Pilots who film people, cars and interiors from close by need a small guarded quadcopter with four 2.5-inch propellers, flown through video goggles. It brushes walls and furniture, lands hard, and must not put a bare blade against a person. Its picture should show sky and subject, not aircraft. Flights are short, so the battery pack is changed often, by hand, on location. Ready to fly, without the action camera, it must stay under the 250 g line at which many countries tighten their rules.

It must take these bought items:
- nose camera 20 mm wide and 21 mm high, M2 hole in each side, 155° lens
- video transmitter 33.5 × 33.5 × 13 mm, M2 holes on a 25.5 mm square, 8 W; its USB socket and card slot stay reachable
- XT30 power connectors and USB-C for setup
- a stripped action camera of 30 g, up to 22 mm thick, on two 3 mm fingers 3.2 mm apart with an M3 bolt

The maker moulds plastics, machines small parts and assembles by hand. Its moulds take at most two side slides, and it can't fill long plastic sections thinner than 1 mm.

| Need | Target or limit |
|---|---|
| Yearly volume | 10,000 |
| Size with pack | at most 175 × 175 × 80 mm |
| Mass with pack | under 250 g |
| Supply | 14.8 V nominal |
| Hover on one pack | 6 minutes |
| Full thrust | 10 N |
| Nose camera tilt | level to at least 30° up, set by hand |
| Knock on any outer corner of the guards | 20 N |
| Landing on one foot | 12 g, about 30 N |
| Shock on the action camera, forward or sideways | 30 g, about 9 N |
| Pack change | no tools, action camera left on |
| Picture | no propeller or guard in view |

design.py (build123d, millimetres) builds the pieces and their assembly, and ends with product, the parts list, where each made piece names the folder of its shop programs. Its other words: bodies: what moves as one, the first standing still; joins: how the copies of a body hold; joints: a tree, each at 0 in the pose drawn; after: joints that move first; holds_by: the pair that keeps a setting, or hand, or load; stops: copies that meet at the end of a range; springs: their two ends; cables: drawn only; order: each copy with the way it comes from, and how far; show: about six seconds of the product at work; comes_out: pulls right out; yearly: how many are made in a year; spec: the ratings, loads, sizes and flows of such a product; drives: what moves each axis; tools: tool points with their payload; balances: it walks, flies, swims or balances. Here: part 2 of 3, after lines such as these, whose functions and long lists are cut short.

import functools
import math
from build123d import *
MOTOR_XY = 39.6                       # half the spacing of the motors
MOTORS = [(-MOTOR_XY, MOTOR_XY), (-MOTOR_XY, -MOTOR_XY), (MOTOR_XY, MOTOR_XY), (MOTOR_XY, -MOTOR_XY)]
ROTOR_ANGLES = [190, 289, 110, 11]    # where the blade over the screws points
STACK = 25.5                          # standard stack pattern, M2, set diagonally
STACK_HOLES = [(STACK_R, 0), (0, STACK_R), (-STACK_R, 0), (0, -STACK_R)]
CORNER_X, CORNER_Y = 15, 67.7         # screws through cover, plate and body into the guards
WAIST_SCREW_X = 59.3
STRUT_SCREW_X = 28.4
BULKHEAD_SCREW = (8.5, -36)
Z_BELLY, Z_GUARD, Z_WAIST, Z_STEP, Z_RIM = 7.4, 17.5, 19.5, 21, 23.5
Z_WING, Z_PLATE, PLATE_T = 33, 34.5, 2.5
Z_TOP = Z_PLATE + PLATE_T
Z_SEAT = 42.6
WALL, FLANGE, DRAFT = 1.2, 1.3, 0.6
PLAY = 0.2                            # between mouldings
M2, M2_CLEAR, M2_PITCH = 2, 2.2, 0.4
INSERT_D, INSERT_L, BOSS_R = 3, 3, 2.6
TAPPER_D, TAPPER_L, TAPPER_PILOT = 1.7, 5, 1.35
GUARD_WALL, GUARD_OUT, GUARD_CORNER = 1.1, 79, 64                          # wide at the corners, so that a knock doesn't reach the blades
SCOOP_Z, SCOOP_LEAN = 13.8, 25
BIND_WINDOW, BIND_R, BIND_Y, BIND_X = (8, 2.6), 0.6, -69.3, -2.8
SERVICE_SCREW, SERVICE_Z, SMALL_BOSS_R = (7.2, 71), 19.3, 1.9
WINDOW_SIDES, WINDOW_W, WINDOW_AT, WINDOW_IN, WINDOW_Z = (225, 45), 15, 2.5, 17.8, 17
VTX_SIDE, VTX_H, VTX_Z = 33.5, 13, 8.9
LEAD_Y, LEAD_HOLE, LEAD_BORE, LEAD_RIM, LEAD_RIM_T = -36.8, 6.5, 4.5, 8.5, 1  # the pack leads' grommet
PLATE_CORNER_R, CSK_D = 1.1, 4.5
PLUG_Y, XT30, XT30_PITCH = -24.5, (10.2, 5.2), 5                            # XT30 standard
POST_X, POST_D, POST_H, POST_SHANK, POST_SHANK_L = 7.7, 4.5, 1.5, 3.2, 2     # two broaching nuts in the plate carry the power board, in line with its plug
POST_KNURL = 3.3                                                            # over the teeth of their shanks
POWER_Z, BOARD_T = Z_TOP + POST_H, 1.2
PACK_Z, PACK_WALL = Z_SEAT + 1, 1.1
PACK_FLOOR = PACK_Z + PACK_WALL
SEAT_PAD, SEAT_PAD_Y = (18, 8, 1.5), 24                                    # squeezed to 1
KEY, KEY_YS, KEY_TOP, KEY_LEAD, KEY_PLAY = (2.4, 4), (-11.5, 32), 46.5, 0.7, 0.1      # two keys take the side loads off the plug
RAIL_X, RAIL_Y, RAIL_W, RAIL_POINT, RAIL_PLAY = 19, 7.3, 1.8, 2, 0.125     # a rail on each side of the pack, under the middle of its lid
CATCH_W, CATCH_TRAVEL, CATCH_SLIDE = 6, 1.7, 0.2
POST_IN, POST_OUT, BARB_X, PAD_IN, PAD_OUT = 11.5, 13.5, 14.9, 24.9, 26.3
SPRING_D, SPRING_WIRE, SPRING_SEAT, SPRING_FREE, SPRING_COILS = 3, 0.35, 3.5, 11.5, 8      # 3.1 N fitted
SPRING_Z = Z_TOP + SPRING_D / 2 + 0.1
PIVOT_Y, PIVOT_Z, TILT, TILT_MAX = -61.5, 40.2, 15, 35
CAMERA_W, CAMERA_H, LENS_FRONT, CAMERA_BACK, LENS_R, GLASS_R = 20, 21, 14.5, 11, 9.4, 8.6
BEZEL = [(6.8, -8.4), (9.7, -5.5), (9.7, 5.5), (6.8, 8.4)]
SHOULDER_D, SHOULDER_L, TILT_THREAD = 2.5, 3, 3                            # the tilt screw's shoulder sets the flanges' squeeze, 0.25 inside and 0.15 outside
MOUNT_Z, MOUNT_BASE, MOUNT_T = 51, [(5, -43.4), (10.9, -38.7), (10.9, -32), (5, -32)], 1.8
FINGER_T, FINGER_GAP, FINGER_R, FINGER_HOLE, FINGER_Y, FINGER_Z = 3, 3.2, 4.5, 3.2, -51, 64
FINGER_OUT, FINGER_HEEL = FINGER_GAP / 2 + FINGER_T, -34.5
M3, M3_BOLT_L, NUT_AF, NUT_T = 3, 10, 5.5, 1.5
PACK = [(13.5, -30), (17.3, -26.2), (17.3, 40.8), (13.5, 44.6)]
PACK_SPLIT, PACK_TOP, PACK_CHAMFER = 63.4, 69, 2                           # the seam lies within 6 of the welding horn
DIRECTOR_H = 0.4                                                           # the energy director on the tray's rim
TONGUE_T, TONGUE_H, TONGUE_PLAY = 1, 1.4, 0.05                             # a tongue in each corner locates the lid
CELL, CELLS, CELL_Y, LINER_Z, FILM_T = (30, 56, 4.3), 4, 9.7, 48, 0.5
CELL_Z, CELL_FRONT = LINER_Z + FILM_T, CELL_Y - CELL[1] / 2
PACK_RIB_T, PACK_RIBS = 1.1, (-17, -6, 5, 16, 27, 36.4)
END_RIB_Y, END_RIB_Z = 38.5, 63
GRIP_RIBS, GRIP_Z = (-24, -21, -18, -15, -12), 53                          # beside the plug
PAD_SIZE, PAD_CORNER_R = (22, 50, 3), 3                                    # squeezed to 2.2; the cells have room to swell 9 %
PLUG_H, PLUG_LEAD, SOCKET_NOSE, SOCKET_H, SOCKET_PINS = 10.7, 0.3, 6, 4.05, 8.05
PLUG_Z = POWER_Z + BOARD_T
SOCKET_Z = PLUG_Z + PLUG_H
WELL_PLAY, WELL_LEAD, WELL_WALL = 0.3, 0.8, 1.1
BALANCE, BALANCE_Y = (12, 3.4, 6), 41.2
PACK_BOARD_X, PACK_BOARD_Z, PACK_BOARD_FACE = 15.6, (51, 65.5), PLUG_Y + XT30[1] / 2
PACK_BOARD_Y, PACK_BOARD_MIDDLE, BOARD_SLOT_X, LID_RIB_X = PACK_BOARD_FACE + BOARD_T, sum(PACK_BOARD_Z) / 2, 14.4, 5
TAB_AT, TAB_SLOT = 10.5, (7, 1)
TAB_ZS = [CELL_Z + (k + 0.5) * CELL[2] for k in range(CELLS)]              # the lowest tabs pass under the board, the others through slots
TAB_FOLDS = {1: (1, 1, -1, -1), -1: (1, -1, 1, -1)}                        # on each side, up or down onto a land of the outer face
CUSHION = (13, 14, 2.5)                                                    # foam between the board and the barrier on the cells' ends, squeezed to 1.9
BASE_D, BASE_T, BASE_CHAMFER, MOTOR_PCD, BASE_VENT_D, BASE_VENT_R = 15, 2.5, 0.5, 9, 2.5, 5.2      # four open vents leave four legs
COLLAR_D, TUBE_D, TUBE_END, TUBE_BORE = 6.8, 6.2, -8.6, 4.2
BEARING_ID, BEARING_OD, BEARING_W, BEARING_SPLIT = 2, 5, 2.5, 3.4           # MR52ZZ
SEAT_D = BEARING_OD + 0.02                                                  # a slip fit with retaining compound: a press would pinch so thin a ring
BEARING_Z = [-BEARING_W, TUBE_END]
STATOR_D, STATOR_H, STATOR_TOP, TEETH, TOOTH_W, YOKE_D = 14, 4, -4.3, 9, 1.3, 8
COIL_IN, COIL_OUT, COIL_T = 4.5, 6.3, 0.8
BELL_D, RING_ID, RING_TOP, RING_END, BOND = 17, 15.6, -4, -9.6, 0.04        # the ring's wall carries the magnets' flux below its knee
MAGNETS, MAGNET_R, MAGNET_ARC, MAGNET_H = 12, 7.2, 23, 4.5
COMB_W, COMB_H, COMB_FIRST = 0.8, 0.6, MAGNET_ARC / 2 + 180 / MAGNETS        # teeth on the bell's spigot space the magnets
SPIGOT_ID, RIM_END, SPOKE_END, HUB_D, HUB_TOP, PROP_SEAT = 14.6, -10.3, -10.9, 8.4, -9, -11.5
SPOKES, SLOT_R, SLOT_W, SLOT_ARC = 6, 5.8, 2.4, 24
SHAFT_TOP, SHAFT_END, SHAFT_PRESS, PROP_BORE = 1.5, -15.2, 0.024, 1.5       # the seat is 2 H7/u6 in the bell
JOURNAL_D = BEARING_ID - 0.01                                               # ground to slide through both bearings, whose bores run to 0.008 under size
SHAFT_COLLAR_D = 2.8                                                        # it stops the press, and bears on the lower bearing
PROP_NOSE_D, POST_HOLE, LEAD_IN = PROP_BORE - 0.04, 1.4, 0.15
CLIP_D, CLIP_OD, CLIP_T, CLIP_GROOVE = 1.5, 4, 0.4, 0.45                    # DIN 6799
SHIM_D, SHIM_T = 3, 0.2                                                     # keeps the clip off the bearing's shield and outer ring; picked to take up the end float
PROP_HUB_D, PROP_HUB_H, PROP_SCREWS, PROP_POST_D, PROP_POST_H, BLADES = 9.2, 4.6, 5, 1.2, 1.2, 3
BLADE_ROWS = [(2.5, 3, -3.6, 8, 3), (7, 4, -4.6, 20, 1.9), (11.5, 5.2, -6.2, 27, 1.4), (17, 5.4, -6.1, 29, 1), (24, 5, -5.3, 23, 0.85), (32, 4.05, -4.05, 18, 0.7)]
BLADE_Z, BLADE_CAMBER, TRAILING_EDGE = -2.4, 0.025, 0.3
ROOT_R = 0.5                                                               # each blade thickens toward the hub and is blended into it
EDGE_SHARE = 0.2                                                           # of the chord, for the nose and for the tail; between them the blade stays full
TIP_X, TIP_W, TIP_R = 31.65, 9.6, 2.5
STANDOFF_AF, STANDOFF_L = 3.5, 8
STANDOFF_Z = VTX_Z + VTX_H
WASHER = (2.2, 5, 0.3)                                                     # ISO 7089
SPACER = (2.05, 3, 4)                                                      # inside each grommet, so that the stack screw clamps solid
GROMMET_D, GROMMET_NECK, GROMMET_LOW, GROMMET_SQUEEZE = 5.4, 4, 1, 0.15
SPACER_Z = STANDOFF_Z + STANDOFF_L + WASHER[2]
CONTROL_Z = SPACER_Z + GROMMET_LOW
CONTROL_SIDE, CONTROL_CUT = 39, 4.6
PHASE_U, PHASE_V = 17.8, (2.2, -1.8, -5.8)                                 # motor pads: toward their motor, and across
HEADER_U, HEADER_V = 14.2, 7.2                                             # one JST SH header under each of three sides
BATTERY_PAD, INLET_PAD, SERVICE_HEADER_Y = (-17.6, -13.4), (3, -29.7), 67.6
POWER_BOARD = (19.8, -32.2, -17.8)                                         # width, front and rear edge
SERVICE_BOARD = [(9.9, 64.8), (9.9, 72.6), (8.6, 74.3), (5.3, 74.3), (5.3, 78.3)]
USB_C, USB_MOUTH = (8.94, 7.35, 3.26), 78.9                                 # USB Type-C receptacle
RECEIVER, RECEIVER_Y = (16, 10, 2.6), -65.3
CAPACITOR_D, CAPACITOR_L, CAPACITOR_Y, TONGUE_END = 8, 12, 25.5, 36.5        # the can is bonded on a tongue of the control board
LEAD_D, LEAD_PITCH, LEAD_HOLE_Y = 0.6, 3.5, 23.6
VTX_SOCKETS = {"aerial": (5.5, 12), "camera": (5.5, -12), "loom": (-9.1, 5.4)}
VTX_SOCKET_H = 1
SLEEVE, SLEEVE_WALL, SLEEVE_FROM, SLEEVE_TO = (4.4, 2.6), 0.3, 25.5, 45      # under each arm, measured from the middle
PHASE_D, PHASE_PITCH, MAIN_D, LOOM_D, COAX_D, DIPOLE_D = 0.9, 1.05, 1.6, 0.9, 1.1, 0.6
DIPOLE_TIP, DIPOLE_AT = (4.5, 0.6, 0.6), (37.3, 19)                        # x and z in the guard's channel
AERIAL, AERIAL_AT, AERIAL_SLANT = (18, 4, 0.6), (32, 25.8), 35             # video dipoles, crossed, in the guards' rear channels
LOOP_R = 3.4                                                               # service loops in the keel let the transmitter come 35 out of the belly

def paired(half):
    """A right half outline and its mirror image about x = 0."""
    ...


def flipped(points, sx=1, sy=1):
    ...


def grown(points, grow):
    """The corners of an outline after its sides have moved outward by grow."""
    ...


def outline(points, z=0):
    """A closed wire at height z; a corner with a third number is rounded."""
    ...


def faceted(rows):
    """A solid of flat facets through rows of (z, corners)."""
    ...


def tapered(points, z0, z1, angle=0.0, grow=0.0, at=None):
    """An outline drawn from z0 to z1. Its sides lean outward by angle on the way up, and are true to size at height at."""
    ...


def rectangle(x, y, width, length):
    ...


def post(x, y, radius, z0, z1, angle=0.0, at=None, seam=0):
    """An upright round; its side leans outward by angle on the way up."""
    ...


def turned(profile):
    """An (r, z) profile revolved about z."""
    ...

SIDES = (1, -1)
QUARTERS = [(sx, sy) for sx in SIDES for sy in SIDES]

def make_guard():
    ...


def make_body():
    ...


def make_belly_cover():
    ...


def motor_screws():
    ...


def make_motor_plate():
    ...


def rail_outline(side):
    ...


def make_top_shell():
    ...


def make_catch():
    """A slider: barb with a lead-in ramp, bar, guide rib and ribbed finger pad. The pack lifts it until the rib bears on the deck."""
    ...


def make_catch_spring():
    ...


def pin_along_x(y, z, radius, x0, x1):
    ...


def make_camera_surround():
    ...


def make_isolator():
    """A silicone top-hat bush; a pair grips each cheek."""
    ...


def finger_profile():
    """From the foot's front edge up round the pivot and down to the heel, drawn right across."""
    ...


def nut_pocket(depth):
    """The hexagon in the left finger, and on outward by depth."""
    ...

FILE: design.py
@functools.cache
def make_accessory_mount():
    top = MOUNT_Z + MOUNT_T
    with BuildPart() as mount:
        add([tapered(rectangle(side * (FINGER_GAP + FINGER_T) / 2, FINGER_Y, FINGER_T, 50), MOUNT_Z, 70, -DRAFT, at=FINGER_Z) for side in SIDES])
        add(finger_profile(), mode=Mode.INTERSECT)
        add(tapered(paired(MOUNT_BASE), MOUNT_Z, top, -2))
        add([post(side * BULKHEAD_SCREW[0], BULKHEAD_SCREW[1], M2_CLEAR / 2, MOUNT_Z - 1, top + 1) for side in SIDES], mode=Mode.SUBTRACT)
        add([pin_along_x(FINGER_Y, FINGER_Z, FINGER_HOLE / 2, -10, 10), nut_pocket(1)], mode=Mode.SUBTRACT)
    return mount.part


# ======== Pack: tray and lid, welded round four cells
def tray_room():
    with BuildPart() as room:
        add(tapered(paired(PACK), PACK_FLOOR, PACK_SPLIT + 3, 1, -PACK_WALL, at=PACK_SPLIT))
        add([tapered(rectangle(0, y, 40, PACK_RIB_T), PACK_Z, LINER_Z, -DRAFT, at=LINER_Z) for y in PACK_RIBS], mode=Mode.SUBTRACT)      # they carry the liner
        add(tapered(rectangle(0, END_RIB_Y, 40, PACK_RIB_T), PACK_Z, END_RIB_Z, -DRAFT, at=END_RIB_Z), mode=Mode.SUBTRACT)         # it backs all four cells
        add([tapered(rectangle(0, y, KEY[0], KEY[1] + 2 * WELL_PLAY), PACK_Z, LINER_Z, -DRAFT, KEY_PLAY + WELL_WALL, at=LINER_Z) for y in KEY_YS], mode=Mode.SUBTRACT)
        add(tapered(rectangle(0, PLUG_Y - 1, XT30[0], XT30[1] + 2), PACK_Z, PACK_BOARD_Z[0], -DRAFT, WELL_PLAY + WELL_WALL, at=PACK_BOARD_Z[0]), mode=Mode.SUBTRACT)
        for side, way in QUARTERS:                                        # the board's slots
            y = PACK_BOARD_Y - BOARD_T / 2 + way * (BOARD_T / 2 + PLAY + 0.1 + WALL / 2)
            add(tapered(rectangle(side * (BOARD_SLOT_X + 2), y, 4, WALL), PACK_Z, PACK_BOARD_MIDDLE, -DRAFT, at=PACK_BOARD_MIDDLE), mode=Mode.SUBTRACT)
    return room.part


def pack_rail(side):
    """Its foot is pointed to find the groove."""
    shoulder, corners = PACK_Z + RAIL_POINT, rail_outline(side)
    return faceted([(PACK_Z, grown(corners, -0.65)), (shoulder, grown(corners, math.tan(math.radians(DRAFT)) * (shoulder - PACK_SPLIT))), (PACK_SPLIT, corners)])


def energy_director(z):
    """A ridge with a 60 degree point, all round the middle of the rim."""
    outer, inner = (tapered(paired(PACK), z, z + DIRECTOR_H, -30 * way, 0.02 * way - PACK_WALL / 2, at=z + DIRECTOR_H) for way in SIDES)
    return outer - inner


@functools.cache
def make_pack_tray():
    """Drawn as moulded: the energy director on its rim melts into the lid when they are welded."""
    with BuildPart() as tray:
        add(tapered(paired(PACK), PACK_Z, PACK_SPLIT, 1, at=PACK_SPLIT))
        add([tapered(rectangle(side * PACK[1][0], y, 0.8, 1.4), GRIP_Z, PACK_SPLIT, 1, at=PACK_SPLIT) for side in SIDES for y in GRIP_RIBS])
        add([pack_rail(side) for side in SIDES])
        add(tray_room(), mode=Mode.SUBTRACT)
        add(energy_director(PACK_SPLIT))
        latch_in, latch_out = POST_IN - CATCH_TRAVEL - 0.4, POST_OUT + 0.25
        windows = [rectangle(side * (latch_in + latch_out) / 2, 0, latch_out - latch_in, CATCH_W + 1.2) for side in SIDES] + [rectangle(0, BALANCE_Y, BALANCE[0] - 2, BALANCE[1] - 1.2)]
        add([tapered(w, PACK_Z - 1, PACK_FLOOR + 0.1) for w in windows], mode=Mode.SUBTRACT)
        add([tapered(rectangle(0, y, KEY[0], KEY[1] + 2 * WELL_PLAY), PACK_Z - 1, LINER_Z - WELL_WALL, -DRAFT, KEY_PLAY, at=PACK_FLOOR) for y in KEY_YS], mode=Mode.SUBTRACT)
        plug = rectangle(0, PLUG_Y, *XT30)
        add(tapered(plug, PACK_Z - 1, PACK_BOARD_Z[0] + 0.1, -DRAFT, WELL_PLAY, at=PACK_BOARD_Z[0]), mode=Mode.SUBTRACT)
        add(tapered(plug, PACK_Z, PACK_Z + 2 * WELL_LEAD, -30, WELL_PLAY + WELL_LEAD), mode=Mode.SUBTRACT)
    return tray.part


def lid_rows(inset):
    shoulder = PACK_TOP - PACK_CHAMFER
    lean = math.tan(math.radians(1)) * (shoulder - PACK_SPLIT)
    steps = ((PACK_SPLIT, 0), (shoulder - 0.4 * inset, lean), (PACK_TOP - inset, lean + PACK_CHAMFER - 0.5 * inset))
    return [(z, grown(paired(PACK), -inset - back)) for z, back in steps]


def lid_tongues(inset, z0, z1):
    """Four blocks behind the case's bevelled corners, from inset inward."""
    outer, inner = (grown(paired(PACK), -depth) for depth in (inset, PACK_WALL + TONGUE_PLAY + TONGUE_T))
    return [tapered([outer[k], outer[k + 1], inner[k + 1], inner[k]], z0, z1, 1, at=PACK_SPLIT) for k in range(0, len(outer), 2)]


def lid_room():
    with BuildPart() as room:
        add(faceted(lid_rows(PACK_WALL)))
        add(lid_tongues(PACK_WALL / 2, PACK_SPLIT, PACK_TOP), mode=Mode.SUBTRACT)
        add([tapered(rectangle(side * LID_RIB_X, PACK_BOARD_Y - BOARD_T / 2, PACK_RIB_T, 4), PACK_BOARD_Z[1] + 0.1, PACK_TOP, DRAFT) for side in SIDES], mode=Mode.SUBTRACT)
    return room.part


@functools.cache
def make_pack_lid():
    with BuildPart() as lid:
        add(faceted(lid_rows(0)))
        add(lid_room(), mode=Mode.SUBTRACT)
        add(lid_tongues(PACK_WALL + TONGUE_PLAY, PACK_SPLIT - TONGUE_H, PACK_SPLIT))
    return lid.part


LINER_SIZE, BARRIER_SIZE, FILM_CORNER_R = (*CELL[:2], FILM_T), (CUSHION[0], CELLS * CELL[2], FILM_T), 2


def make_sheet(size, radius):
    with BuildPart() as sheet:
        with BuildSketch():
            RectangleRounded(*size[:2], radius)
        extrude(amount=size[2])
    return sheet.part


def make_pack_pad():
    """Foam over the cells; the lid squeezes it."""
    return make_sheet(PAD_SIZE, PAD_CORNER_R)


def make_pack_liner():
    """It spreads the ribs' load over the lowest pouch, and shuts the catches' windows off from it."""
    return make_sheet(LINER_SIZE, FILM_CORNER_R)


def make_pack_barrier():
    """It keeps the socket's pins from the cells' ends."""
    return make_sheet(BARRIER_SIZE, FILM_CORNER_R)


# ======== Motor
def base_profile():
    seat, bore, lead = SEAT_D / 2, TUBE_BORE / 2, LEAD_IN
    return [(seat + lead, 0), (BASE_D / 2 - BASE_CHAMFER, 0), (BASE_D / 2, -BASE_CHAMFER), (BASE_D / 2, -BASE_T), (COLLAR_D / 2, -BASE_T), (COLLAR_D / 2, STATOR_TOP),
            ((TUBE_D - BOND) / 2, STATOR_TOP), ((TUBE_D - BOND) / 2, TUBE_END + lead), ((TUBE_D - BOND) / 2 - lead, TUBE_END), (seat + lead, TUBE_END), (seat, TUBE_END + lead), (seat, TUBE_END + BEARING_W),
            (bore, TUBE_END + BEARING_W), (bore, BEARING_Z[0]), (seat, BEARING_Z[0]), (seat, -lead)]


@functools.cache
def make_motor_base():
    with BuildPart() as base:
        add(turned(base_profile()))
        with PolarLocations(MOTOR_PCD / 2, 4):
            Hole(M2 / 2, BASE_T)
        with BuildSketch():
            with PolarLocations(BASE_VENT_R + 2, 4, 45):
                SlotCenterToCenter(4, BASE_VENT_D)
        extrude(amount=-BASE_T, mode=Mode.SUBTRACT)
    return base.part


def bell_profile():
    bore, spigot, comb = BEARING_ID / 2, (RING_ID - BOND) / 2, TUBE_END + COMB_H
    return [(bore, HUB_TOP - LEAD_IN), (bore + LEAD_IN, HUB_TOP), (HUB_D / 2, HUB_TOP), (HUB_D / 2, RING_END), (SPIGOT_ID / 2, RING_END), (SPIGOT_ID / 2, comb),
            (spigot - LEAD_IN, comb), (spigot, comb - LEAD_IN), (spigot, RING_END), (BELL_D / 2, RING_END), (BELL_D / 2, RIM_END), (SPIGOT_ID / 2, SPOKE_END), (HUB_D / 2 + 0.6, SPOKE_END), (HUB_D / 2, PROP_SEAT), (bore, PROP_SEAT)]


@functools.cache
def make_motor_bell():
    with BuildPart() as bell:
        add(turned(bell_profile()))
        with BuildSketch(Plane.XY.offset(PROP_SEAT)):
            for k in range(SPOKES):
                SlotArc(Edge.make_circle(SLOT_R, start_angle=360 * k / SPOKES - SLOT_ARC / 2, end_angle=360 * k / SPOKES + SLOT_ARC / 2), SLOT_W)
            with PolarLocations(PROP_SCREWS / 2, 2):
                Circle(M2 / 2)
            with PolarLocations(PROP_SCREWS / 2, 2, 90):
                Circle(POST_HOLE / 2)
        extrude(amount=HUB_TOP - PROP_SEAT, mode=Mode.SUBTRACT)
        with BuildSketch(Plane.XY.offset(TUBE_END)):
            Circle(BELL_D / 2)
            with PolarLocations(MAGNET_R, MAGNETS, COMB_FIRST):
                Rectangle(2, COMB_W, mode=Mode.SUBTRACT)
        extrude(amount=COMB_H, mode=Mode.SUBTRACT)
    return bell.part


@functools.cache
def make_flux_ring():
    with BuildPart() as ring:
        with BuildSketch(Plane.XY.offset(RING_END)):
            Circle(BELL_D / 2)
            Circle(RING_ID / 2, mode=Mode.SUBTRACT)
        extrude(amount=RING_TOP - RING_END)
    return ring.part


def shaft_profile():
    r, seat, nose = JOURNAL_D / 2, (BEARING_ID + SHAFT_PRESS) / 2, PROP_NOSE_D / 2
    return [(0, SHAFT_TOP), (r - LEAD_IN, SHAFT_TOP), (r, SHAFT_TOP - LEAD_IN), (r, SHIM_T + CLIP_GROOVE), (CLIP_D / 2, SHIM_T + CLIP_GROOVE), (CLIP_D / 2, SHIM_T), (r, SHIM_T),
            (r, TUBE_END), (SHAFT_COLLAR_D / 2, TUBE_END), (SHAFT_COLLAR_D / 2, HUB_TOP), (seat, HUB_TOP), (seat, PROP_SEAT + 0.4), (nose, PROP_SEAT + 0.1),
            (nose, SHAFT_END + LEAD_IN), (nose - LEAD_IN, SHAFT_END), (0, SHAFT_END)]


@functools.cache
def make_motor_shaft():
    with BuildPart() as shaft:
        add(turned(shaft_profile()))
    return shaft.part


def make_stator_core():
    with BuildPart() as core:
        with BuildSketch(Plane.XY.offset(STATOR_TOP - STATOR_H)):
            Circle(STATOR_D / 2)
            Circle(STATOR_D / 2 - 0.5, mode=Mode.SUBTRACT)
            with PolarLocations(STATOR_D / 2, TEETH, 180 / TEETH):
                Rectangle(2, 1.1, mode=Mode.SUBTRACT)
            with PolarLocations((YOKE_D + STATOR_D) / 4 - 0.25, TEETH):
                Rectangle((STATOR_D - YOKE_D) / 2, TOOTH_W)
            Circle(YOKE_D / 2)
            Circle(TUBE_D / 2, mode=Mode.SUBTRACT)
        extrude(amount=STATOR_H)
    return core.part


def make_stator_winding():
    """Nine coils and the ring of wire that links them."""
    with BuildPart() as winding:
        for k in range(TEETH):
            with BuildSketch(Plane.YZ.rotated((0, 0, 360 * k / TEETH)).offset(COIL_IN)):
                with Locations((0, STATOR_TOP - STATOR_H / 2)):
                    RectangleRounded(TOOTH_W + 2 * COIL_T, STATOR_H + 2 * COIL_T, COIL_T + 0.3)
                    Rectangle(TOOTH_W, STATOR_H, mode=Mode.SUBTRACT)
            extrude(amount=COIL_OUT - COIL_IN - 0.1)
        add(turned(rectangle(COIL_IN, STATOR_TOP + COIL_T / 2, 0.8, COIL_T / 2)))
    return winding.part


def make_magnet():
    with BuildPart() as magnet:
        with BuildSketch(Plane.XZ):
            with Locations((MAGNET_R, TUBE_END)):
                Rectangle((RING_ID - BOND) / 2 - MAGNET_R, MAGNET_H, align=Align.MIN)
        revolve(axis=Axis.Z, revolution_arc=MAGNET_ARC)
    return magnet.part


def make_tube(inner, outer, length):
    with BuildPart() as tube:
        with BuildSketch():
            Circle(outer / 2)
            Circle(inner / 2, mode=Mode.SUBTRACT)
        extrude(amount=length)
    return tube.part


def make_clip():
    with BuildPart() as clip:
        with BuildSketch():
            Circle(CLIP_OD / 2)
            Circle(CLIP_D / 2, mode=Mode.SUBTRACT)
            Rectangle(CLIP_OD, 0.85 * CLIP_D, align=(Align.MIN, Align.CENTER), mode=Mode.SUBTRACT)
        extrude(amount=CLIP_T)
    return clip.part


# ======== Propellers
def camber_point(row, hand, share):
    """The point of a section's camber line that lies this share of the chord behind the leading edge."""
    x, lead, trail, angle, _ = row
    y = lead + share * (trail - lead)
    return Vector(x, hand * y, BLADE_Z + math.tan(math.radians(angle)) * y + 4 * BLADE_CAMBER * (lead - trail) * share * (1 - share))


def blade_section(row, hand):
    """An aerofoil with an elliptical nose and a parabolic tail: from the trailing edge along the underside, and back over the top."""
    depth = row[4] / math.cos(math.radians(row[3]))
    nose = [(EDGE_SHARE * (1 - math.cos(math.radians(angle))), depth * math.sin(math.radians(angle))) for angle in (20, 45, 70, 90)]
    tail = [(1 - EDGE_SHARE * (1 - run), depth - (depth - TRAILING_EDGE) * run ** 2) for run in (0, 0.35, 0.7, 1)]
    top = [*nose, (0.5, depth), *tail]
    stations = [*reversed(flipped(top, sy=-1)), (0, 0), *top]
    points = [camber_point(row, hand, share) + Vector(0, 0, thickness / 2) for share, thickness in stations]
    spacing = [1 + math.copysign(math.sqrt(share), thickness) for share, thickness in stations]
    return Wire([Edge.make_spline(points, parameters=spacing), Edge.make_line(points[-1], points[0])])


@functools.cache
def make_propeller(hand, bored=True):
    """Hand 1 turns anticlockwise seen from above. T-mount hub: 1.5 bore, two M2 screws 5 apart."""
    plan = [(0, -9), (TIP_X - TIP_R - 0.5, -9), (TIP_X - TIP_R - 0.1, -TIP_W / 2), (TIP_X, -TIP_W / 2, TIP_R)]
    blade = Solid.make_loft([blade_section(row, hand) for row in BLADE_ROWS]) & tapered([*plan, *reversed(flipped(plan, sy=-1))], -9, 3)
    with BuildPart() as propeller:
        add(post(0, 0, PROP_HUB_D / 2, -PROP_HUB_H, 0, seam=60))
        add([blade.rotate(Axis.Z, 360 * k / BLADES) for k in range(BLADES)])
        fillet(propeller.edges(Select.NEW).sort_by(SortBy.LENGTH)[-BLADES:], ROOT_R)
        with PolarLocations(PROP_SCREWS / 2, 2, 90):
            Cylinder(PROP_POST_D / 2, PROP_POST_H, align=(Align.CENTER, Align.CENTER, Align.MIN))
        if bored:
            Hole(PROP_BORE / 2, PROP_HUB_H)
        with PolarLocations(PROP_SCREWS / 2, 2):
            Hole(M2 / 2 + 0.05, PROP_HUB_H)
    return propeller.part


def make_propeller_anticlockwise():
    return make_propeller(1)


def make_propeller_clockwise():
    return make_propeller(-1)


# ======== Boards, bare
def control_outline():
    """A square with cut corners and a tongue for the capacitor, in the board's own axes; it is mounted diagonally."""
    a, b = CONTROL_SIDE / 2, CONTROL_SIDE / 2 - CONTROL_CUT
    out = TONGUE_END / math.sqrt(2) - (a + b) / 2
    return [(b, -a), (a, -b), (a, b), (a + out, b + out), (b + out, a + out), (b, a), (-b, a), (-a, b), (-a, -b), (-b, -a)]


def make_board(corners, holes, diameter):
    with BuildPart() as board:
        with BuildSketch():
            add(Face(outline(corners)))
            with Locations(*holes):
                Circle(diameter / 2, mode=Mode.SUBTRACT)
        extrude(amount=BOARD_T, dir=(0, 0, 1))
    return board.part


CONTROL_HOLES = [(sx * STACK / 2, sy * STACK / 2) for sx, sy in QUARTERS]
POWER_OUTLINE = rectangle(0, (POWER_BOARD[1] + POWER_BOARD[2]) / 2, POWER_BOARD[0], POWER_BOARD[2] - POWER_BOARD[1])
POWER_HOLES = [(side * POST_X, PLUG_Y) for side in SIDES]
SERVICE_HOLES = [(side * SERVICE_SCREW[0], SERVICE_SCREW[1]) for side in SIDES]
PACK_OUTLINE = rectangle(0, PACK_BOARD_MIDDLE, 2 * PACK_BOARD_X, PACK_BOARD_Z[1] - PACK_BOARD_Z[0])
TAB_SLOTS = [(side * TAB_AT, z) for side in SIDES for z in TAB_ZS[1:]]
SMALL_CLEAR = 1.9


def make_control_board():
    return make_board(control_outline(), CONTROL_HOLES, GROMMET_NECK)


def make_power_board():
    return make_board(POWER_OUTLINE, POWER_HOLES, M2_CLEAR)


def make_pack_board():
    with BuildPart() as board:
        with BuildSketch():
            add(Face(outline(PACK_OUTLINE)))
            with Locations(*TAB_SLOTS):
                SlotOverall(*TAB_SLOT, mode=Mode.SUBTRACT)
        extrude(amount=BOARD_T, dir=(0, 0, 1))
    return board.part


def make_service_board():
    return make_board(paired(SERVICE_BOARD), SERVICE_HOLES, SMALL_CLEAR)


# ======== Bought parts
def make_socket_screw(profile, height, key):
    with BuildPart() as screw:
        add(turned(profile))
        with BuildSketch(Plane.XY.offset(height)):
            RegularPolygon(key / 2, 6, major_radius=False)
        extrude(amount=-0.6 * height, mode=Mode.SUBTRACT)
    return screw.part


def shank(length, d=M2):
    return [(0, -length), (0.375 * d, -length), (d / 2, d / 8 - length), (d / 2, 0)]


def make_button_screw(length, head=3.5, height=1.3, d=M2, key=1.3):
    return make_socket_screw([*shank(length, d), (head / 2, 0), (head / 2, 0.6 * height, 0.5), (0.73 * key, height), (0, height)], height, key)


def make_cap_screw(length):
    return make_socket_screw([*shank(length), (1.9, 0), (1.9, 1.85), (1.75, 2), (0, 2)], 2, 1.5)


def make_thumb_screw():
    """M3. Its knurled head is no wider than the fingers' round ends, so that the action camera clears it."""
    rim, height = FINGER_R - 0.1, 5
    with BuildPart() as screw:
        add(make_socket_screw([*shank(M3_BOLT_L, M3), (2.6, 0), (2.6, 0.5), (rim, 0.5), (rim, height - 0.4), (rim - 0.4, height), (0, height)], height, 2))
        with BuildSketch(Plane.XY.offset(0.4)):
            with PolarLocations(FINGER_R, 20):
                Circle(0.4)
        extrude(amount=height, mode=Mode.SUBTRACT)
    return screw.part


def make_shoulder_screw():
    thread = [(r, z - SHOULDER_L) for r, z in shank(TILT_THREAD)]
    return make_socket_screw([*thread, (SHOULDER_D / 2, -SHOULDER_L), (SHOULDER_D / 2, 0), (2.75, 0), (2.75, 1.2, 0.5), (0, 1.2)], 1.2, 1.5)


def make_thin_nut():
    with BuildPart() as nut:
        with BuildSketch():
            RegularPolygon(NUT_AF / 2, 6, major_radius=False)
            Circle(M3 / 2, mode=Mode.SUBTRACT)
        extrude(amount=NUT_T)
    return nut.part


def make_broaching_nut():
    """z = 0 lies on the plate; the knurled shank cuts into its drilled hole."""
    knurl = POST_KNURL / 2
    with BuildPart() as nut:
        add(turned([(M2 / 2, -POST_SHANK_L), (knurl, -POST_SHANK_L), (knurl, 0), (POST_D / 2, 0), (POST_D / 2, POST_H), (M2 / 2, POST_H)]))
    return nut.part


def make_countersunk_screw(length):
    with BuildPart() as screw:
        add(turned([(0, -length), (0.8, -length), (M2 / 2, 0.2 - length), (M2 / 2, (M2 - CSK_D) / 2), (CSK_D / 2, 0), (0, 0)]))
        with BuildSketch():
            RegularPolygon(0.65, 6, major_radius=False)
        extrude(amount=-0.8, mode=Mode.SUBTRACT)
    return screw.part


def make_tapping_screw():
    with BuildPart() as screw:
        add(turned([(0, -TAPPER_L), (0.15, -TAPPER_L), (TAPPER_D / 2, 1.36 - TAPPER_L), (TAPPER_D / 2, 0), (1.6, 0), (1.6, 0.8), (1.1, 1.4), (0, 1.4)]))
        with Locations((0, 0, 1.4)):
            Box(1.7, 0.4, 1.4, mode=Mode.SUBTRACT)
            Box(0.4, 1.7, 1.4, mode=Mode.SUBTRACT)
    return screw.part


def make_insert():
    with BuildPart() as insert:
        add(turned(rectangle((INSERT_D + M2) / 4, -INSERT_L / 2, (INSERT_D - M2) / 2, INSERT_L)))
    return insert.part


def make_standoff():
    with BuildPart() as standoff:
        with BuildSketch():
            RegularPolygon(STANDOFF_AF / 2, 6, major_radius=False)
            Circle(M2 / 2, mode=Mode.SUBTRACT)
        extrude(amount=STANDOFF_L)
    return standoff.part

def make_grommet():
    """z = 0 is the foot of its spacer; the washers squeeze both ends."""
    bore, neck, low, top = SPACER[1] / 2, GROMMET_LOW + BOARD_T, -GROMMET_SQUEEZE, SPACER[2] + GROMMET_SQUEEZE
    with BuildPart() as grommet:
        add(turned([(bore, low), (GROMMET_D / 2, low), (GROMMET_D / 2, GROMMET_LOW), (GROMMET_NECK / 2, GROMMET_LOW), (GROMMET_NECK / 2, neck), (GROMMET_D / 2, neck), (GROMMET_D / 2, top), (bore, top)]))
    return grommet.part


def make_lead_grommet():
    bore, neck, rim = LEAD_BORE / 2, LEAD_HOLE / 2, LEAD_RIM / 2
    with BuildPart() as grommet:
        add(turned([(bore, -LEAD_RIM_T), (rim, -LEAD_RIM_T, 0.5), (rim, 0), (neck, 0), (neck, PLATE_T), (rim, PLATE_T), (rim, PLATE_T + LEAD_RIM_T, 0.5), (bore, PLATE_T + LEAD_RIM_T)]))
    return grommet.part


def make_camera():
    """Digital camera, 20 wide with an M2 hole in each side. The origin is the tilt axis, and it looks along +z."""
    def octagon(width, height, cut):
        return paired([(width / 2 - cut, -height / 2), (width / 2, cut - height / 2), (width / 2, height / 2 - cut), (width / 2 - cut, height / 2)])
    with BuildPart() as camera:
        add(faceted([(-CAMERA_BACK, octagon(13, 13, 2.5)), (-3.5, octagon(CAMERA_W, CAMERA_H, 4)), (4.5, octagon(CAMERA_W, CAMERA_H, 4))]))
        add(post(0, 0, LENS_R - 1.4, 4, LENS_FRONT - 3))
        add(post(0, 0, LENS_R, LENS_FRONT - 4, LENS_FRONT))
        add(tapered(paired(BEZEL), LENS_FRONT - 3, LENS_FRONT))
        add(post(0, 0, GLASS_R, LENS_FRONT - 1.4, LENS_FRONT + 1), mode=Mode.SUBTRACT)
        add([pin_along_x(0, 0, M2 / 2, x, x + 4) for x in (-CAMERA_W / 2, CAMERA_W / 2 - 4)], mode=Mode.SUBTRACT)
    return camera.part


def make_camera_lens():
    with BuildPart() as lens:
        with BuildSketch(Plane.XZ):
            with BuildLine():
                Polyline((0, LENS_FRONT + 0.4), (0, LENS_FRONT - 1.4), (GLASS_R, LENS_FRONT - 1.4), (GLASS_R, LENS_FRONT - 0.6))
                TangentArc((0, LENS_FRONT + 0.4), (GLASS_R, LENS_FRONT - 0.6), tangent=(1, 0))
            make_face()
        revolve(axis=Axis.Z)
    return lens.part


def make_transmitter():
    """Finned metal case, with its USB-C socket and card slot in one side, and the sockets of its leads on top."""
    with BuildPart() as case:
        with BuildSketch():
            RectangleRounded(VTX_SIDE, VTX_SIDE, 3)
            with Locations(*CONTROL_HOLES):
                Circle(M2_CLEAR / 2, mode=Mode.SUBTRACT)
        extrude(amount=VTX_H)
        with Locations((0, 0, 0), (0, 0, VTX_H)), GridLocations(2.6, 1, 7, 1):
            Box(1.2, VTX_SIDE - 6, 1.2, mode=Mode.SUBTRACT)
        with BuildSketch(Plane.YZ.offset(-VTX_SIDE / 2)):
            with Locations((-WINDOW_AT, 4.7)):
                SlotOverall(USB_C[0], USB_C[2])
            with Locations((-WINDOW_AT, 1.8)):
                Rectangle(11.4, 1)
        extrude(amount=6, mode=Mode.SUBTRACT)
        sockets = [(VTX_SOCKETS["camera"], (2.6, 7)), (VTX_SOCKETS["loom"], (3.4, 8)), *[(flipped([VTX_SOCKETS["aerial"]], side)[0], (2.6, 2.6)) for side in SIDES]]
        for at, size in sockets:
            with Locations(Vector(*at, VTX_H).rotate(Axis.Z, -45)):
                Box(*size, 2 * VTX_SOCKET_H)
    return case.part


def make_receiver():
    with BuildPart() as receiver:
        Box(*RECEIVER, align=(Align.CENTER, Align.CENTER, Align.MIN))
        add(tapered(rectangle(BIND_X, BIND_Y - RECEIVER_Y + 0.1, 1.8, 1.8), -0.7, 0.1))
        add(post(BIND_X, BIND_Y - RECEIVER_Y + 0.1, 0.45, -1, 0))                      # pairing button
    return receiver.part


def make_dipole_tip():
    with BuildPart() as tip:
        Box(*DIPOLE_TIP)
    return tip.part


def make_video_aerial():
    with BuildPart() as aerial:
        Box(*AERIAL, align=(Align.CENTER, Align.CENTER, Align.MIN))
    return aerial.part


def keyed_nose():
    """The XT30's section: the corners at its minus end are cut, so that it goes in one way only."""
    x, y, cut = XT30[0] / 2, XT30[1] / 2, 1.6
    return [(-x, -y), (x - cut, -y), (x, cut - y), (x, y - cut), (x - cut, y), (-x, y)]


def make_plug():
    """XT30 plug: two pins in a shroud."""
    with BuildPart() as plug:
        Box(*XT30, PLUG_H, align=(Align.CENTER, Align.CENTER, Align.MIN))
        add(tapered(keyed_nose(), PLUG_H - SOCKET_NOSE - 0.2, PLUG_H + 1, grow=-0.6), mode=Mode.SUBTRACT)
        add(tapered(keyed_nose(), PLUG_H - 2 * PLUG_LEAD, PLUG_H, 30, PLUG_LEAD - 0.6, at=PLUG_H), mode=Mode.SUBTRACT)
        add([post(side * XT30_PITCH / 2, 0, 1, 1, PLUG_H - 1) for side in SIDES])
    return plug.part


def make_socket():
    """XT30 socket that lies on its board; z = 0 meets the plug's rim."""
    nose = grown(keyed_nose(), -0.65)
    with BuildPart() as socket:
        Box(XT30[0] - 0.3, XT30[1], SOCKET_H, align=(Align.CENTER, Align.CENTER, Align.MIN))
        add(faceted([(-SOCKET_NOSE, grown(nose, -PLUG_LEAD)), (2 * PLUG_LEAD - SOCKET_NOSE, nose), (1, nose)]))
        add([post(side * XT30_PITCH / 2, 0, 1, -SOCKET_NOSE, 0) for side in SIDES], mode=Mode.SUBTRACT)
        for side in SIDES:                                                # the pins turn down onto the board
            add(post(side * XT30_PITCH / 2, 0, 0.9, 1, SOCKET_PINS + 1))
            add(Solid.make_cylinder(0.8, XT30[1] / 2, Plane((side * XT30_PITCH / 2, 0, SOCKET_PINS), z_dir=(0, 1, 0))))
    return socket.part


def make_usb_socket():
    """The origin is under the middle of its mouth, which faces +y."""
    with BuildPart() as socket:
        with BuildSketch(Plane.XZ):
            with Locations((0, USB_C[2] / 2)):
                RectangleRounded(USB_C[0], USB_C[2], 1.2)
        extrude(amount=USB_C[1])
        with BuildSketch(Plane.XZ):
            with Locations((0, USB_C[2] / 2)):
                RectangleRounded(8.34, 2.56, 1)
                Rectangle(6.69, 0.7, mode=Mode.SUBTRACT)
        extrude(amount=6.2, mode=Mode.SUBTRACT)
    return socket.part


def make_block(size, radius):
    with BuildPart() as block:
        Box(*size, align=(Align.CENTER, Align.CENTER, Align.MIN))
        fillet(block.edges().filter_by(Axis.Y), radius)
    return block.part


def make_foam(size):
    with BuildPart() as foam:
        Box(*size, align=(Align.CENTER, Align.CENTER, Align.MIN))
    return foam.part


def make_balance_socket():
    with BuildPart() as socket:
        Box(*BALANCE, align=(Align.CENTER, Align.CENTER, Align.MIN))
        with GridLocations(2, 1, CELLS + 1, 1):
            Box(0.9, 0.9, 8, mode=Mode.SUBTRACT)
    return socket.part


def make_capacitor():
    """It lies along z on its +y side, and its leads bend down into the board."""
    reach = CAPACITOR_Y - LEAD_HOLE_Y
    with BuildPart() as capacitor:
        Cylinder(CAPACITOR_D / 2, CAPACITOR_L, align=(Align.CENTER, Align.CENTER, Align.MIN))
        fillet(capacitor.edges().filter_by(GeomType.CIRCLE), 0.6)
        for x in (-LEAD_PITCH / 2, LEAD_PITCH / 2):
            with BuildLine() as lead:
                FilletPolyline((x, 0, 1), (x, 0, -reach), (x, CAPACITOR_D / 2, -reach), radius=1)
            with BuildSketch(Plane((x, 0, 1))):
                Circle(LEAD_D / 2)
            sweep(path=lead.line)
    return capacitor.part


def make_lead_sleeve():
    with BuildPart() as sleeve:
        with BuildSketch(Plane.YZ.offset(SLEEVE_FROM)):
            with Locations((0, -SLEEVE[1] / 2)):
                SlotOverall(*SLEEVE)
                SlotOverall(*(size - 2 * SLEEVE_WALL for size in SLEEVE), mode=Mode.SUBTRACT)
        extrude(amount=SLEEVE_TO - SLEEVE_FROM)
    return sleeve.part


# ======== Assembly
UNDER = Rot(180, 0, 0)                                                     # a screw or insert that goes in from below
DIAGONAL = Rot(0, 0, 45)
ARMS = (45, 135, 225, 315)
CAMERA_PLACE = Pos(0, PIVOT_Y, PIVOT_Z) * Rot(90 - TILT, 0, 0)
CHEEK_OUT = CAMERA_W / 2 + SHOULDER_L                                      # outer face of the outer isolator
RECEIVER_Z = SCOOP_Z + WALL
FLANGE_Z = Z_TOP + FLANGE
DIPOLE_Y = GUARD_WALL - GUARD_OUT + DIPOLE_TIP[1] / 2 + 0.03
AERIAL_PLACES = [Pos(side * AERIAL_AT[0], GUARD_OUT - GUARD_WALL, Z_GUARD) * Rot(90 + DRAFT, 0, 0) * Pos(0, AERIAL_AT[1] - Z_GUARD, 0) * Rot(0, 0, -side * AERIAL_SLANT) for side in SIDES]

if __name__ == "__main__":
    stators = [Pos(x, y, Z_PLATE) for x, y in MOTORS]
    rotors = [place * Rot(0, 0, angle) for place, angle in zip(stators, ROTOR_ANGLES)]
    halves = [Rot(0, 0, 0), Rot(0, 0, 180)]
    guard, catch, spring, isolator, insert, tapper = make_guard(), make_catch(), make_catch_spring(), make_isolator(), make_insert(), make_tapping_screw()
    core, winding, magnet, clip = make_stator_core(), make_stator_winding(), make_magnet(), make_clip()
    outer_ring, inner_ring = make_tube(BEARING_SPLIT + 0.4, BEARING_OD, BEARING_W), make_tube(BEARING_ID, BEARING_SPLIT, BEARING_W)
    screw_5, screw_7, screw_8 = (make_button_screw(length) for length in (5, 7, 8))
    belly_screw, tilt_screw, stack_screw = make_cap_screw(18), make_shoulder_screw(), make_countersunk_screw(10)
    standoff, grommet, aerial, cell, sleeve = make_standoff(), make_grommet(), make_video_aerial(), make_block(CELL, 0.8), make_lead_sleeve()
    tip, shim, washer, spacer, nut = make_dipole_tip(), make_tube(BEARING_ID, SHIM_D, SHIM_T), make_tube(*WASHER), make_tube(*SPACER), make_broaching_nut()
    assembly = Compound(children=[
        Location() * make_body(),  # Body-1
        Location() * make_belly_cover(),  # Belly cover-1
        *[half * guard for half in halves],  # Guard
        Pos(0, 0, Z_PLATE) * make_motor_plate(),  # Motor plate-1
        Location() * make_top_shell(),  # Top shell-1
        Location() * make_camera_surround(),  # Camera surround-1
        Location() * make_accessory_mount(),  # Accessory mount-1
        Pos(-FINGER_OUT, FINGER_Y, FINGER_Z) * Rot(0, -90, 0) * make_thumb_screw(),  # Mount bolt-1
        Pos(FINGER_OUT - NUT_T, FINGER_Y, FINGER_Z) * Rot(0, 90, 0) * Rot(0, 0, 90) * make_thin_nut(),  # Mount nut-1
        Pos(0, SEAT_PAD_Y, Z_SEAT) * make_foam(SEAT_PAD),  # Seat pad-1
        *[half * catch for half in halves],  # Catch
        *[half * Pos(SPRING_SEAT, 0, SPRING_Z) * Rot(0, 90, 0) * spring for half in halves],  # Catch spring
        CAMERA_PLACE * make_camera(),  # Camera-1
        CAMERA_PLACE * make_camera_lens(),  # Camera lens-1
        *[Pos(side * x, PIVOT_Y, PIVOT_Z) * Rot(0, side * way * 90, 0) * isolator for x, way in ((CAMERA_W / 2, 1), (CHEEK_OUT, -1)) for side in SIDES],  # Isolator
        *[Pos(side * CHEEK_OUT, PIVOT_Y, PIVOT_Z) * Rot(0, side * 90, 0) * tilt_screw for side in SIDES],  # Tilt screw
        *[place * make_motor_base() for place in stators],  # Motor base
        *[place * core for place in stators],  # Stator core
        *[place * winding for place in stators],  # Stator winding
        *[place * Pos(0, 0, z) * outer_ring for place in stators for z in BEARING_Z],  # Bearing outer ring
        *[place * Pos(0, 0, z) * inner_ring for place in rotors for z in BEARING_Z],  # Bearing inner ring
        *[place * make_motor_bell() for place in rotors],  # Motor bell
        *[place * make_flux_ring() for place in rotors],  # Flux ring
        *[place * make_motor_shaft() for place in rotors],  # Motor shaft
        *[place * Rot(0, 0, 360 * k / MAGNETS) * magnet for place in rotors for k in range(MAGNETS)],  # Magnet
        *[place * shim for place in rotors],  # Shim
        *[place * Pos(0, 0, SHIM_T) * clip for place in rotors],  # Shaft clip
        *[rotors[k] * Pos(0, 0, PROP_SEAT) * make_propeller_clockwise() for k in (0, 3)],  # Propeller clockwise
        *[rotors[k] * Pos(0, 0, PROP_SEAT) * make_propeller_anticlockwise() for k in (1, 2)],  # Propeller anticlockwise
        *[place * Pos(side * PROP_SCREWS / 2, 0, PROP_SEAT - PROP_HUB_H) * UNDER * screw_7 for place in rotors for side in SIDES],  # Propeller screw
        *[Pos(x, y, Z_TOP) * screw_5 for x, y in motor_screws()],  # Motor screw
        *[Pos(0, 0, Z_PLATE) * Rot(0, 0, arm) * sleeve for arm in ARMS],  # Lead sleeve
        Pos(0, LEAD_Y, Z_PLATE) * make_lead_grommet(),  # Lead grommet-1
        Pos(0, 0, CONTROL_Z) * DIAGONAL * make_control_board(),  # Control board-1
        Pos(0, CAPACITOR_Y, CONTROL_Z + BOARD_T + CAPACITOR_D / 2) * Rot(-90, 0, 0) * make_capacitor(),  # Capacitor-1
        *[Pos(x, y, SPACER_Z) * grommet for x, y in STACK_HOLES],  # Grommet
        *[Pos(x, y, SPACER_Z) * spacer for x, y in STACK_HOLES],  # Spacer
        *[Pos(x, y, z) * washer for z in (SPACER_Z + SPACER[2], SPACER_Z - WASHER[2]) for x, y in STACK_HOLES],  # Washer
        *[Pos(x, y, STANDOFF_Z) * standoff for x, y in STACK_HOLES],  # Standoff
        *[Pos(x, y, Z_TOP) * stack_screw for x, y in STACK_HOLES],  # Stack screw
        Pos(0, 0, VTX_Z) * DIAGONAL * make_transmitter(),  # Video transmitter-1
        *[Pos(x, y, Z_BELLY) * UNDER * belly_screw for x, y in STACK_HOLES],  # Belly screw
        Pos(0, RECEIVER_Y, RECEIVER_Z) * make_receiver(),  # Receiver-1
        *[Pos(side * DIPOLE_AT[0], DIPOLE_Y, DIPOLE_AT[1]) * tip for side in SIDES],  # Dipole tip
        Pos(0, 0, SERVICE_Z) * make_service_board(),  # Service board-1
        Pos(0, USB_MOUTH, SERVICE_Z + BOARD_T) * make_usb_socket(),  # USB socket-1
        Pos(0, 0, POWER_Z) * make_power_board(),  # Power board-1
        Pos(0, PLUG_Y, PLUG_Z) * make_plug(),  # Power plug-1
        *[Pos(x, y, SERVICE_Z + BOARD_T) * tapper for x, y in SERVICE_HOLES],  # Board screw
        *[Pos(x, y, Z_TOP) * nut for x, y in POWER_HOLES],  # Broaching nut
        *[place * aerial for place in AERIAL_PLACES],  # Video aerial
        *[Pos(sx * CORNER_X, sy * CORNER_Y, Z_WING) * insert for sx, sy in QUARTERS],  # Insert
        *[Pos(side * WAIST_SCREW_X, 0, Z_WAIST) * UNDER * insert for side in SIDES],  # Insert
        *[Pos(side * STRUT_SCREW_X, 0, Z_PLATE) * insert for side in SIDES],  # Insert
        *[Pos(side * BULKHEAD_SCREW[0], BULKHEAD_SCREW[1], Z_TOP) * UNDER * insert for side in SIDES],  # Insert
        *[Pos(side * BULKHEAD_SCREW[0], BULKHEAD_SCREW[1], MOUNT_Z) * insert for side in SIDES],  # Insert
        *[Pos(sx * CORNER_X, sy * CORNER_Y, FLANGE_Z) * screw_8 for sx, sy in QUARTERS],  # Frame screw
        *[Pos(side * STRUT_SCREW_X, 0, FLANGE_Z) * screw_8 for side in SIDES],  # Frame screw
        *[Pos(side * WAIST_SCREW_X, 0, Z_GUARD) * UNDER * screw_5 for side in SIDES],  # Short screw
        *[Pos(side * BULKHEAD_SCREW[0], BULKHEAD_SCREW[1], Z_PLATE) * UNDER * screw_5 for side in SIDES],  # Short screw
        *[Pos(side * BULKHEAD_SCREW[0], BULKHEAD_SCREW[1], MOUNT_Z + MOUNT_T) * screw_5 for side in SIDES],  # Short screw
        *[Pos(x, y, PLUG_Z) * screw_5 for x, y in POWER_HOLES],  # Short screw
        Location() * make_pack_tray(),  # Pack tray-1
        Location() * make_pack_lid(),  # Pack lid-1
        *[Pos(0, CELL_Y, CELL_Z + k * CELL[2]) * cell for k in range(CELLS)],  # Cell
        Pos(0, CELL_Y, CELL_Z + CELLS * CELL[2]) * make_pack_pad(),  # Pack pad-1
        Pos(0, PACK_BOARD_Y, 0) * Rot(90, 0, 0) * make_pack_board(),  # Pack board-1
        Pos(0, CELL_Y, LINER_Z) * make_pack_liner(),  # Pack liner-1
        Pos(0, CELL_FRONT, CELL_Z + CELLS * CELL[2] / 2) * Rot(90, 0, 0) * make_pack_barrier(),  # Pack barrier-1
        Pos(0, CELL_FRONT - FILM_T, PACK_BOARD_MIDDLE) * Rot(90, 0, 0) * make_foam(CUSHION),  # Cushion-1
        Pos(0, PLUG_Y, SOCKET_Z) * make_socket(),  # Pack socket-1
        Pos(0, BALANCE_Y, PACK_FLOOR) * make_balance_socket(),  # Balance socket-1
    ])


def copies(name, first, last=None):
    return [f"{name}-{k}" for k in range(first, (last or first) + 1)]


def rotor_parts(n):
    """All that turns with rotor n."""
    return [f"Motor bell-{n}", f"Flux ring-{n}", f"Motor shaft-{n}", f"Shim-{n}", f"Shaft clip-{n}", *copies("Bearing inner ring", 2 * n - 1, 2 * n),
            *copies("Magnet", MAGNETS * (n - 1) + 1, MAGNETS * n), PROPELLERS[n - 1], *copies("Propeller screw", 2 * n - 1, 2 * n)]


def motor_joins(n):
    return [[f"Stator core-{n}", f"Motor base-{n}", "glue"], [f"Flux ring-{n}", f"Motor bell-{n}", "glue"], [f"Motor shaft-{n}", f"Motor bell-{n}", "press"],
            *[[magnet, f"Flux ring-{n}", "glue"] for magnet in copies("Magnet", MAGNETS * (n - 1) + 1, MAGNETS * n)],
            *[[f"Bearing outer ring-{k}", f"Motor base-{n}", "glue"] for k in (2 * n - 1, 2 * n)]]      # the inner rings slide on, and are captive between the shaft's collar and the clip


def put(parts, way=None, travel=None, **more):
    return {"put": [parts] if isinstance(parts, str) else parts, **({"from": way, "travel": travel} if way else {}), **more}


def motor_steps(n):
    bearing = lambda k: [f"Bearing outer ring-{k}", f"Bearing inner ring-{k}"]
    clip_way = list(Vector(-1, 0, 0).rotate(Axis.Z, ROTOR_ANGLES[n - 1]))
    # Each finished bell is balanced with putty in the gaps between its magnets
    return [{"group": f"bell {n}", "steps": [put(f"Motor bell-{n}"), put(f"Motor shaft-{n}", UP, 12), put(f"Flux ring-{n}", UP, 14),
                                             put(copies("Magnet", MAGNETS * (n - 1) + 1, MAGNETS * n), UP, 14)]},
            {"group": f"motor {n}", "steps": [put(f"Motor base-{n}"), put(bearing(2 * n - 1), UP, 5), put(bearing(2 * n), DOWN, 5), put([f"Stator core-{n}", f"Stator winding-{n}"], DOWN, 8),
                                              put(f"@bell {n}", DOWN, 14), put(f"Shim-{n}", UP, 5), put(f"Shaft clip-{n}", clip_way, 10)]},
            put(f"@motor {n}", DOWN, 10), put(copies("Motor screw", 4 * n - 3, 4 * n), UP, 8)]


def wire(d, finish, points, body="frame"):
    return {"d": d, "finish": finish, "through": [[body, list(p)] for p in points]}


def on_arm(arm, u, v, z):
    """A point u toward a motor and v across."""
    return tuple(Vector(u, v, z).rotate(Axis.Z, arm))


def phase_wires(arm):
    """From the board's underside, which the belly opens, through notch and sleeve, and in between base and flux ring to the windings."""
    motor, pad, sleeve, gap = MOTOR_XY * math.sqrt(2), CONTROL_Z - PHASE_D / 2, Z_PLATE - SLEEVE[1] / 2 - 0.2, Z_PLATE - BASE_T - PHASE_D / 2 - 0.05
    wires = []
    for v, lane in zip(PHASE_V, (PHASE_PITCH, 0, -PHASE_PITCH)):
        run = [(PHASE_U, v, pad), (PHASE_U + 1.5, lane + 0.33 * (v - lane), pad - 0.05), (PHASE_U + 4.2, lane, pad + 0.8), (SLEEVE_FROM, lane, sleeve - 0.1), (SLEEVE_FROM + 4, lane, sleeve),
               (SLEEVE_TO - 5, lane, sleeve), (SLEEVE_TO - 1, lane, sleeve), (motor - BASE_D / 2, lane, gap), (motor - COIL_IN - 0.4, lane, gap)]
        wires.append(wire(PHASE_D, BLACK, [on_arm(arm, *p) for p in run]))
    return wires


def header_lead(arm, run, across=(1, 0, 0)):
    """A loom that drops out of the header on one side of the control board: the supply wire, and beside it the return with the signals."""
    points = [on_arm(arm, HEADER_U, HEADER_V, z) for z in (CONTROL_Z, CONTROL_Z - 2)] + run
    return [wire(LOOM_D, finish, [Vector(p) + Vector(across) * (side * LOOM_D * 0.55) for p in points]) for side, finish in zip(SIDES, (RED, BLACK))]


def main_lead(side, finish):
    """A loop from under the control board, up through the grommet, onto the power board."""
    start, low, high = sum(BATTERY_PAD) / math.sqrt(2), CONTROL_Z - MAIN_D / 2, PLUG_Z + MAIN_D / 2
    middle, radius, close = INLET_PAD[1] - 2.3, (high - low) / 2, MAIN_D / 2 + 0.05
    loop = [(middle - radius * math.sin(math.radians(a)), low + radius * (1 - math.cos(math.radians(a)))) for a in range(0, 181, 20)]
    run = [(start, low), (start - 4, low), (start - 7.5, low), *loop, (INLET_PAD[1], high)]
    spread = [(y - middle + radius) / ((start if z < low + radius else INLET_PAD[1]) - middle + radius) for y, z in run]      # the pair closes up in the grommet
    return wire(MAIN_D, finish, [(side * (close + (INLET_PAD[0] - close) * s), y, z) for s, (y, z) in zip(spread, run)])


def cell_tabs(k):
    """Cell k's two tabs pass the pack board, and are folded onto its outer face and soldered there."""
    z, face = TAB_ZS[k], PACK_BOARD_FACE - 0.15
    return [wire(0.2, "nickel", [(side * TAB_AT, y, z + TAB_FOLDS[side][k] * rise) for y, rise in ((CELL_FRONT, 0), (face + 1.4, 0), (face + 0.7, 0), (face + 0.2, 0.2), (face, 0.8), (face, 1.5), (face, 2.8))], "pack")
            for side in SIDES]


def service_loop(x, way):
    """An upright S in the neck of the keel, toward the tail (way 1) or the nose."""
    top, points = VTX_TOP, []
    for turn, (y, level) in enumerate(((41, top - LOOP_R), (31.5, top - 3 * LOOP_R))):
        points += [(x, way * (y + (-1) ** turn * LOOP_R * math.sin(math.radians(a))), level + LOOP_R * math.cos(math.radians(a))) for a in range(0, 181, 30)]
    return [(x, way * 30, top), *points, (x, way * 37, top - 4 * LOOP_R + 0.1)]


def aerial_lead(side, place):
    """From the transmitter through its loop, the slot in the tail and the guard's channel to the dipole's middle."""
    run = [(*VTX_SOCKETS["aerial"], VTX_TOP), (4, 20, VTX_TOP), *service_loop(1.6, 1), (1.8, 45, 11.3), (3, 55, 14.2), (5.6, 63, 16.9), (11, 66.8, 17.6), (16.5, 68.4, 19), (23, 72.4, 22)]
    return wire(COAX_D, BLACK, [*flipped(run, side), *[(place * Pos(-side * u, -u / 2, AERIAL[2] + COAX_D / 2 + u / 8)).position for u in (3, 0)]])


def screw(length, lock="thread lock"):
    return {"bought": f"titanium button head socket screw M2x{length} with {lock}", "material": "titanium", "finish": "#77777a steel", "grams": round(0.04 + 0.014 * length, 2),
            "threads": [{"male": True, "d": M2, "pitch": M2_PITCH, "from": [0, 0, 0], "to": [0, 0, -length]}]}


def tapped(start, end):
    return {"male": False, "d": M2, "pitch": M2_PITCH, "from": list(start), "to": list(end)}


def moulded(folder, material="PA6", finish="#2b2b2d plastic"):
    return {"folder": folder, "material": material, "finish": finish}


UP, DOWN, LEFT, RIGHT, FRONT, BACK = [0, 0, 1], [0, 0, -1], [1, 0, 0], [-1, 0, 0], [0, -1, 0], [0, 1, 0]
ROTORS = (1, 2, 3, 4)
SENSES = (-1, 1, 1, -1)                                                    # 1 is anticlockwise from above
PROPELLERS = ["Propeller clockwise-1", "Propeller anticlockwise-1", "Propeller anticlockwise-2", "Propeller clockwise-2"]
STATOR = "wound brushless motor stator 1404, 9 teeth, 4150 rpm/V, 16.8 V 10 A"
BEARING = "ball bearing MR52ZZ 2x5x2.5"
CAMERA = "digital FPV camera, 1/1.3 inch, 155 degrees"
SQUEEZED = {"left catch": CATCH_TRAVEL, "right catch": CATCH_TRAVEL}
BLACK, RED = "black rubber", "#b3201c rubber"
VTX_TOP = STANDOFF_Z + VTX_SOCKET_H + COAX_D / 2
LIFT = 20                                                                  # of the pack, until its rails are out

CAMERA_LEAD = wire(COAX_D, BLACK, [(*VTX_SOCKETS["camera"], VTX_TOP), (4, -20, VTX_TOP), *service_loop(1.6, -1), (1.6, -41.5, 10.6), (1.6, -45.6, 13.6)])
CAMERA_LEAD["through"] += [["camera", list((CAMERA_PLACE * Pos(p)).position)] for p in ((1, -14, -13), (0, -7, -10))]
CABLES = [
    *[phase for arm in ARMS for phase in phase_wires(arm)], main_lead(-1, RED), main_lead(1, BLACK), CAMERA_LEAD,
    *header_lead(45, [(4.7, 19.6, 25), (2, 30, 25), (1.5, 45, 25.2), (0.6, 58, 28), (0, 63.4, 28.6), (0, SERVICE_HEADER_Y, 24), (0, SERVICE_HEADER_Y, SERVICE_Z + BOARD_T)]),
    *header_lead(225, [(-4.7, -19.6, 25), (-2.2, -30, 23.5), (-1.4, -42, 21), (-1.4, -54, 18.7), (-1.4, RECEIVER_Y + 3, RECEIVER_Z + RECEIVER[2] + 0.5)]),
    *header_lead(315, [(11.5, -3, 25), (8, 4, 24.5), (2.5, 7.5, 24.5), (-1.5, 3, 24.5), (-1.5, -5, 24.5), (-6, -8.5, 24.5), (-10, -4, 24.3), (*VTX_SOCKETS["loom"], VTX_TOP + 0.4)], (0.6, 0, 0.8)),
    *[aerial_lead(side, place) for side, place in zip(SIDES, AERIAL_PLACES)],
    *[wire(DIPOLE_D, "#77777a rubber", flipped([(RECEIVER[0] / 2, -66.6, 17), (12.1, -67, 18.2), (16, -68.2, 18.8), (22, -72.3, 19), (29, -75.2, 19), (DIPOLE_AT[0] - 2, DIPOLE_Y, DIPOLE_AT[1])], side)) for side in SIDES],
    *[tab for k in range(CELLS) for tab in cell_tabs(k)],
    wire(0.7, "white rubber", [(-8, PACK_BOARD_FACE - 0.35, 61.4), (-10, -23.6, 63.6), (-11.8, -22.8, 66.2), (-12.2, -19.4, 66.8), (-12.2, -13, 66.8), (-12.2, 10, 66.8), (-12.2, 33, 66.8),
                               (-12.2, 37.6, 66.4), (-11.4, 40.8, 62.4), (-3.6, 41.2, 54.5), (-2, BALANCE_Y, PACK_FLOOR + BALANCE[2])], "pack"),
]

product = {
    "name": "2.5-inch cinewhoop FPV quadcopter",
    "yearly": 10000,
    "pieces": {
        "Body": moulded("body"), "Belly cover": moulded("belly_cover"), "Guard": moulded("guard"), "Top shell": moulded("top_shell"),
        "Camera surround": moulded("camera_surround"), "Accessory mount": moulded("accessory_mount"),
        "Catch": moulded("catch", "acetal (POM)", "#3a3a3c plastic"),
        "Pack tray": moulded("pack_tray", "PC-ABS V0"), "Pack lid": moulded("pack_lid", "PC-ABS V0"),
        "Propeller clockwise": {"bought": "three-blade propeller 2525, T-mount, 1.5 bore, clockwise", "material": "PC", "finish": "#8d8d90 plastic"},
        "Propeller anticlockwise": {"bought": "three-blade propeller 2525, T-mount, 1.5 bore, anticlockwise", "material": "PC", "finish": "#8d8d90 plastic"},
        "Isolator": moulded("isolator", "silicone", "black rubber"),
        "Pack pad": {"folder": "pack_pad", "material": "foam", "finish": "black foam"},
        "Pack liner": {"folder": "pack_liner", "material": "PC", "finish": "black plastic"}, "Pack barrier": {"folder": "pack_barrier", "material": "PC", "finish": "black plastic"},
        "Motor plate": {"folder": "motor_plate", "material": "phenolic laminate", "finish": "#161617 plastic"},
        "Motor base": {"folder": "motor_base", "material": "aluminium 7075-T6", "finish": "#1c1c1e anodised"},
        "Motor bell": {"folder": "motor_bell", "material": "aluminium 7075-T6", "finish": "#1c1c1e anodised"},
        "Flux ring": {"folder": "flux_ring", "material": "mild steel S235", "finish": "blackened steel"},
        "Motor shaft": {"folder": "motor_shaft", "material": "stainless steel 420", "finish": "stainless steel"},
        "Catch spring": {"folder": "catch_spring", "material": "stainless steel 304", "finish": "stainless steel"},
        "Control board": {"folder": "control_board", "material": "FR4", "finish": "black"},
        "Power board": {"folder": "power_board", "material": "FR4", "finish": "black"},
        "Pack board": {"folder": "pack_board", "material": "FR4", "finish": "green"},
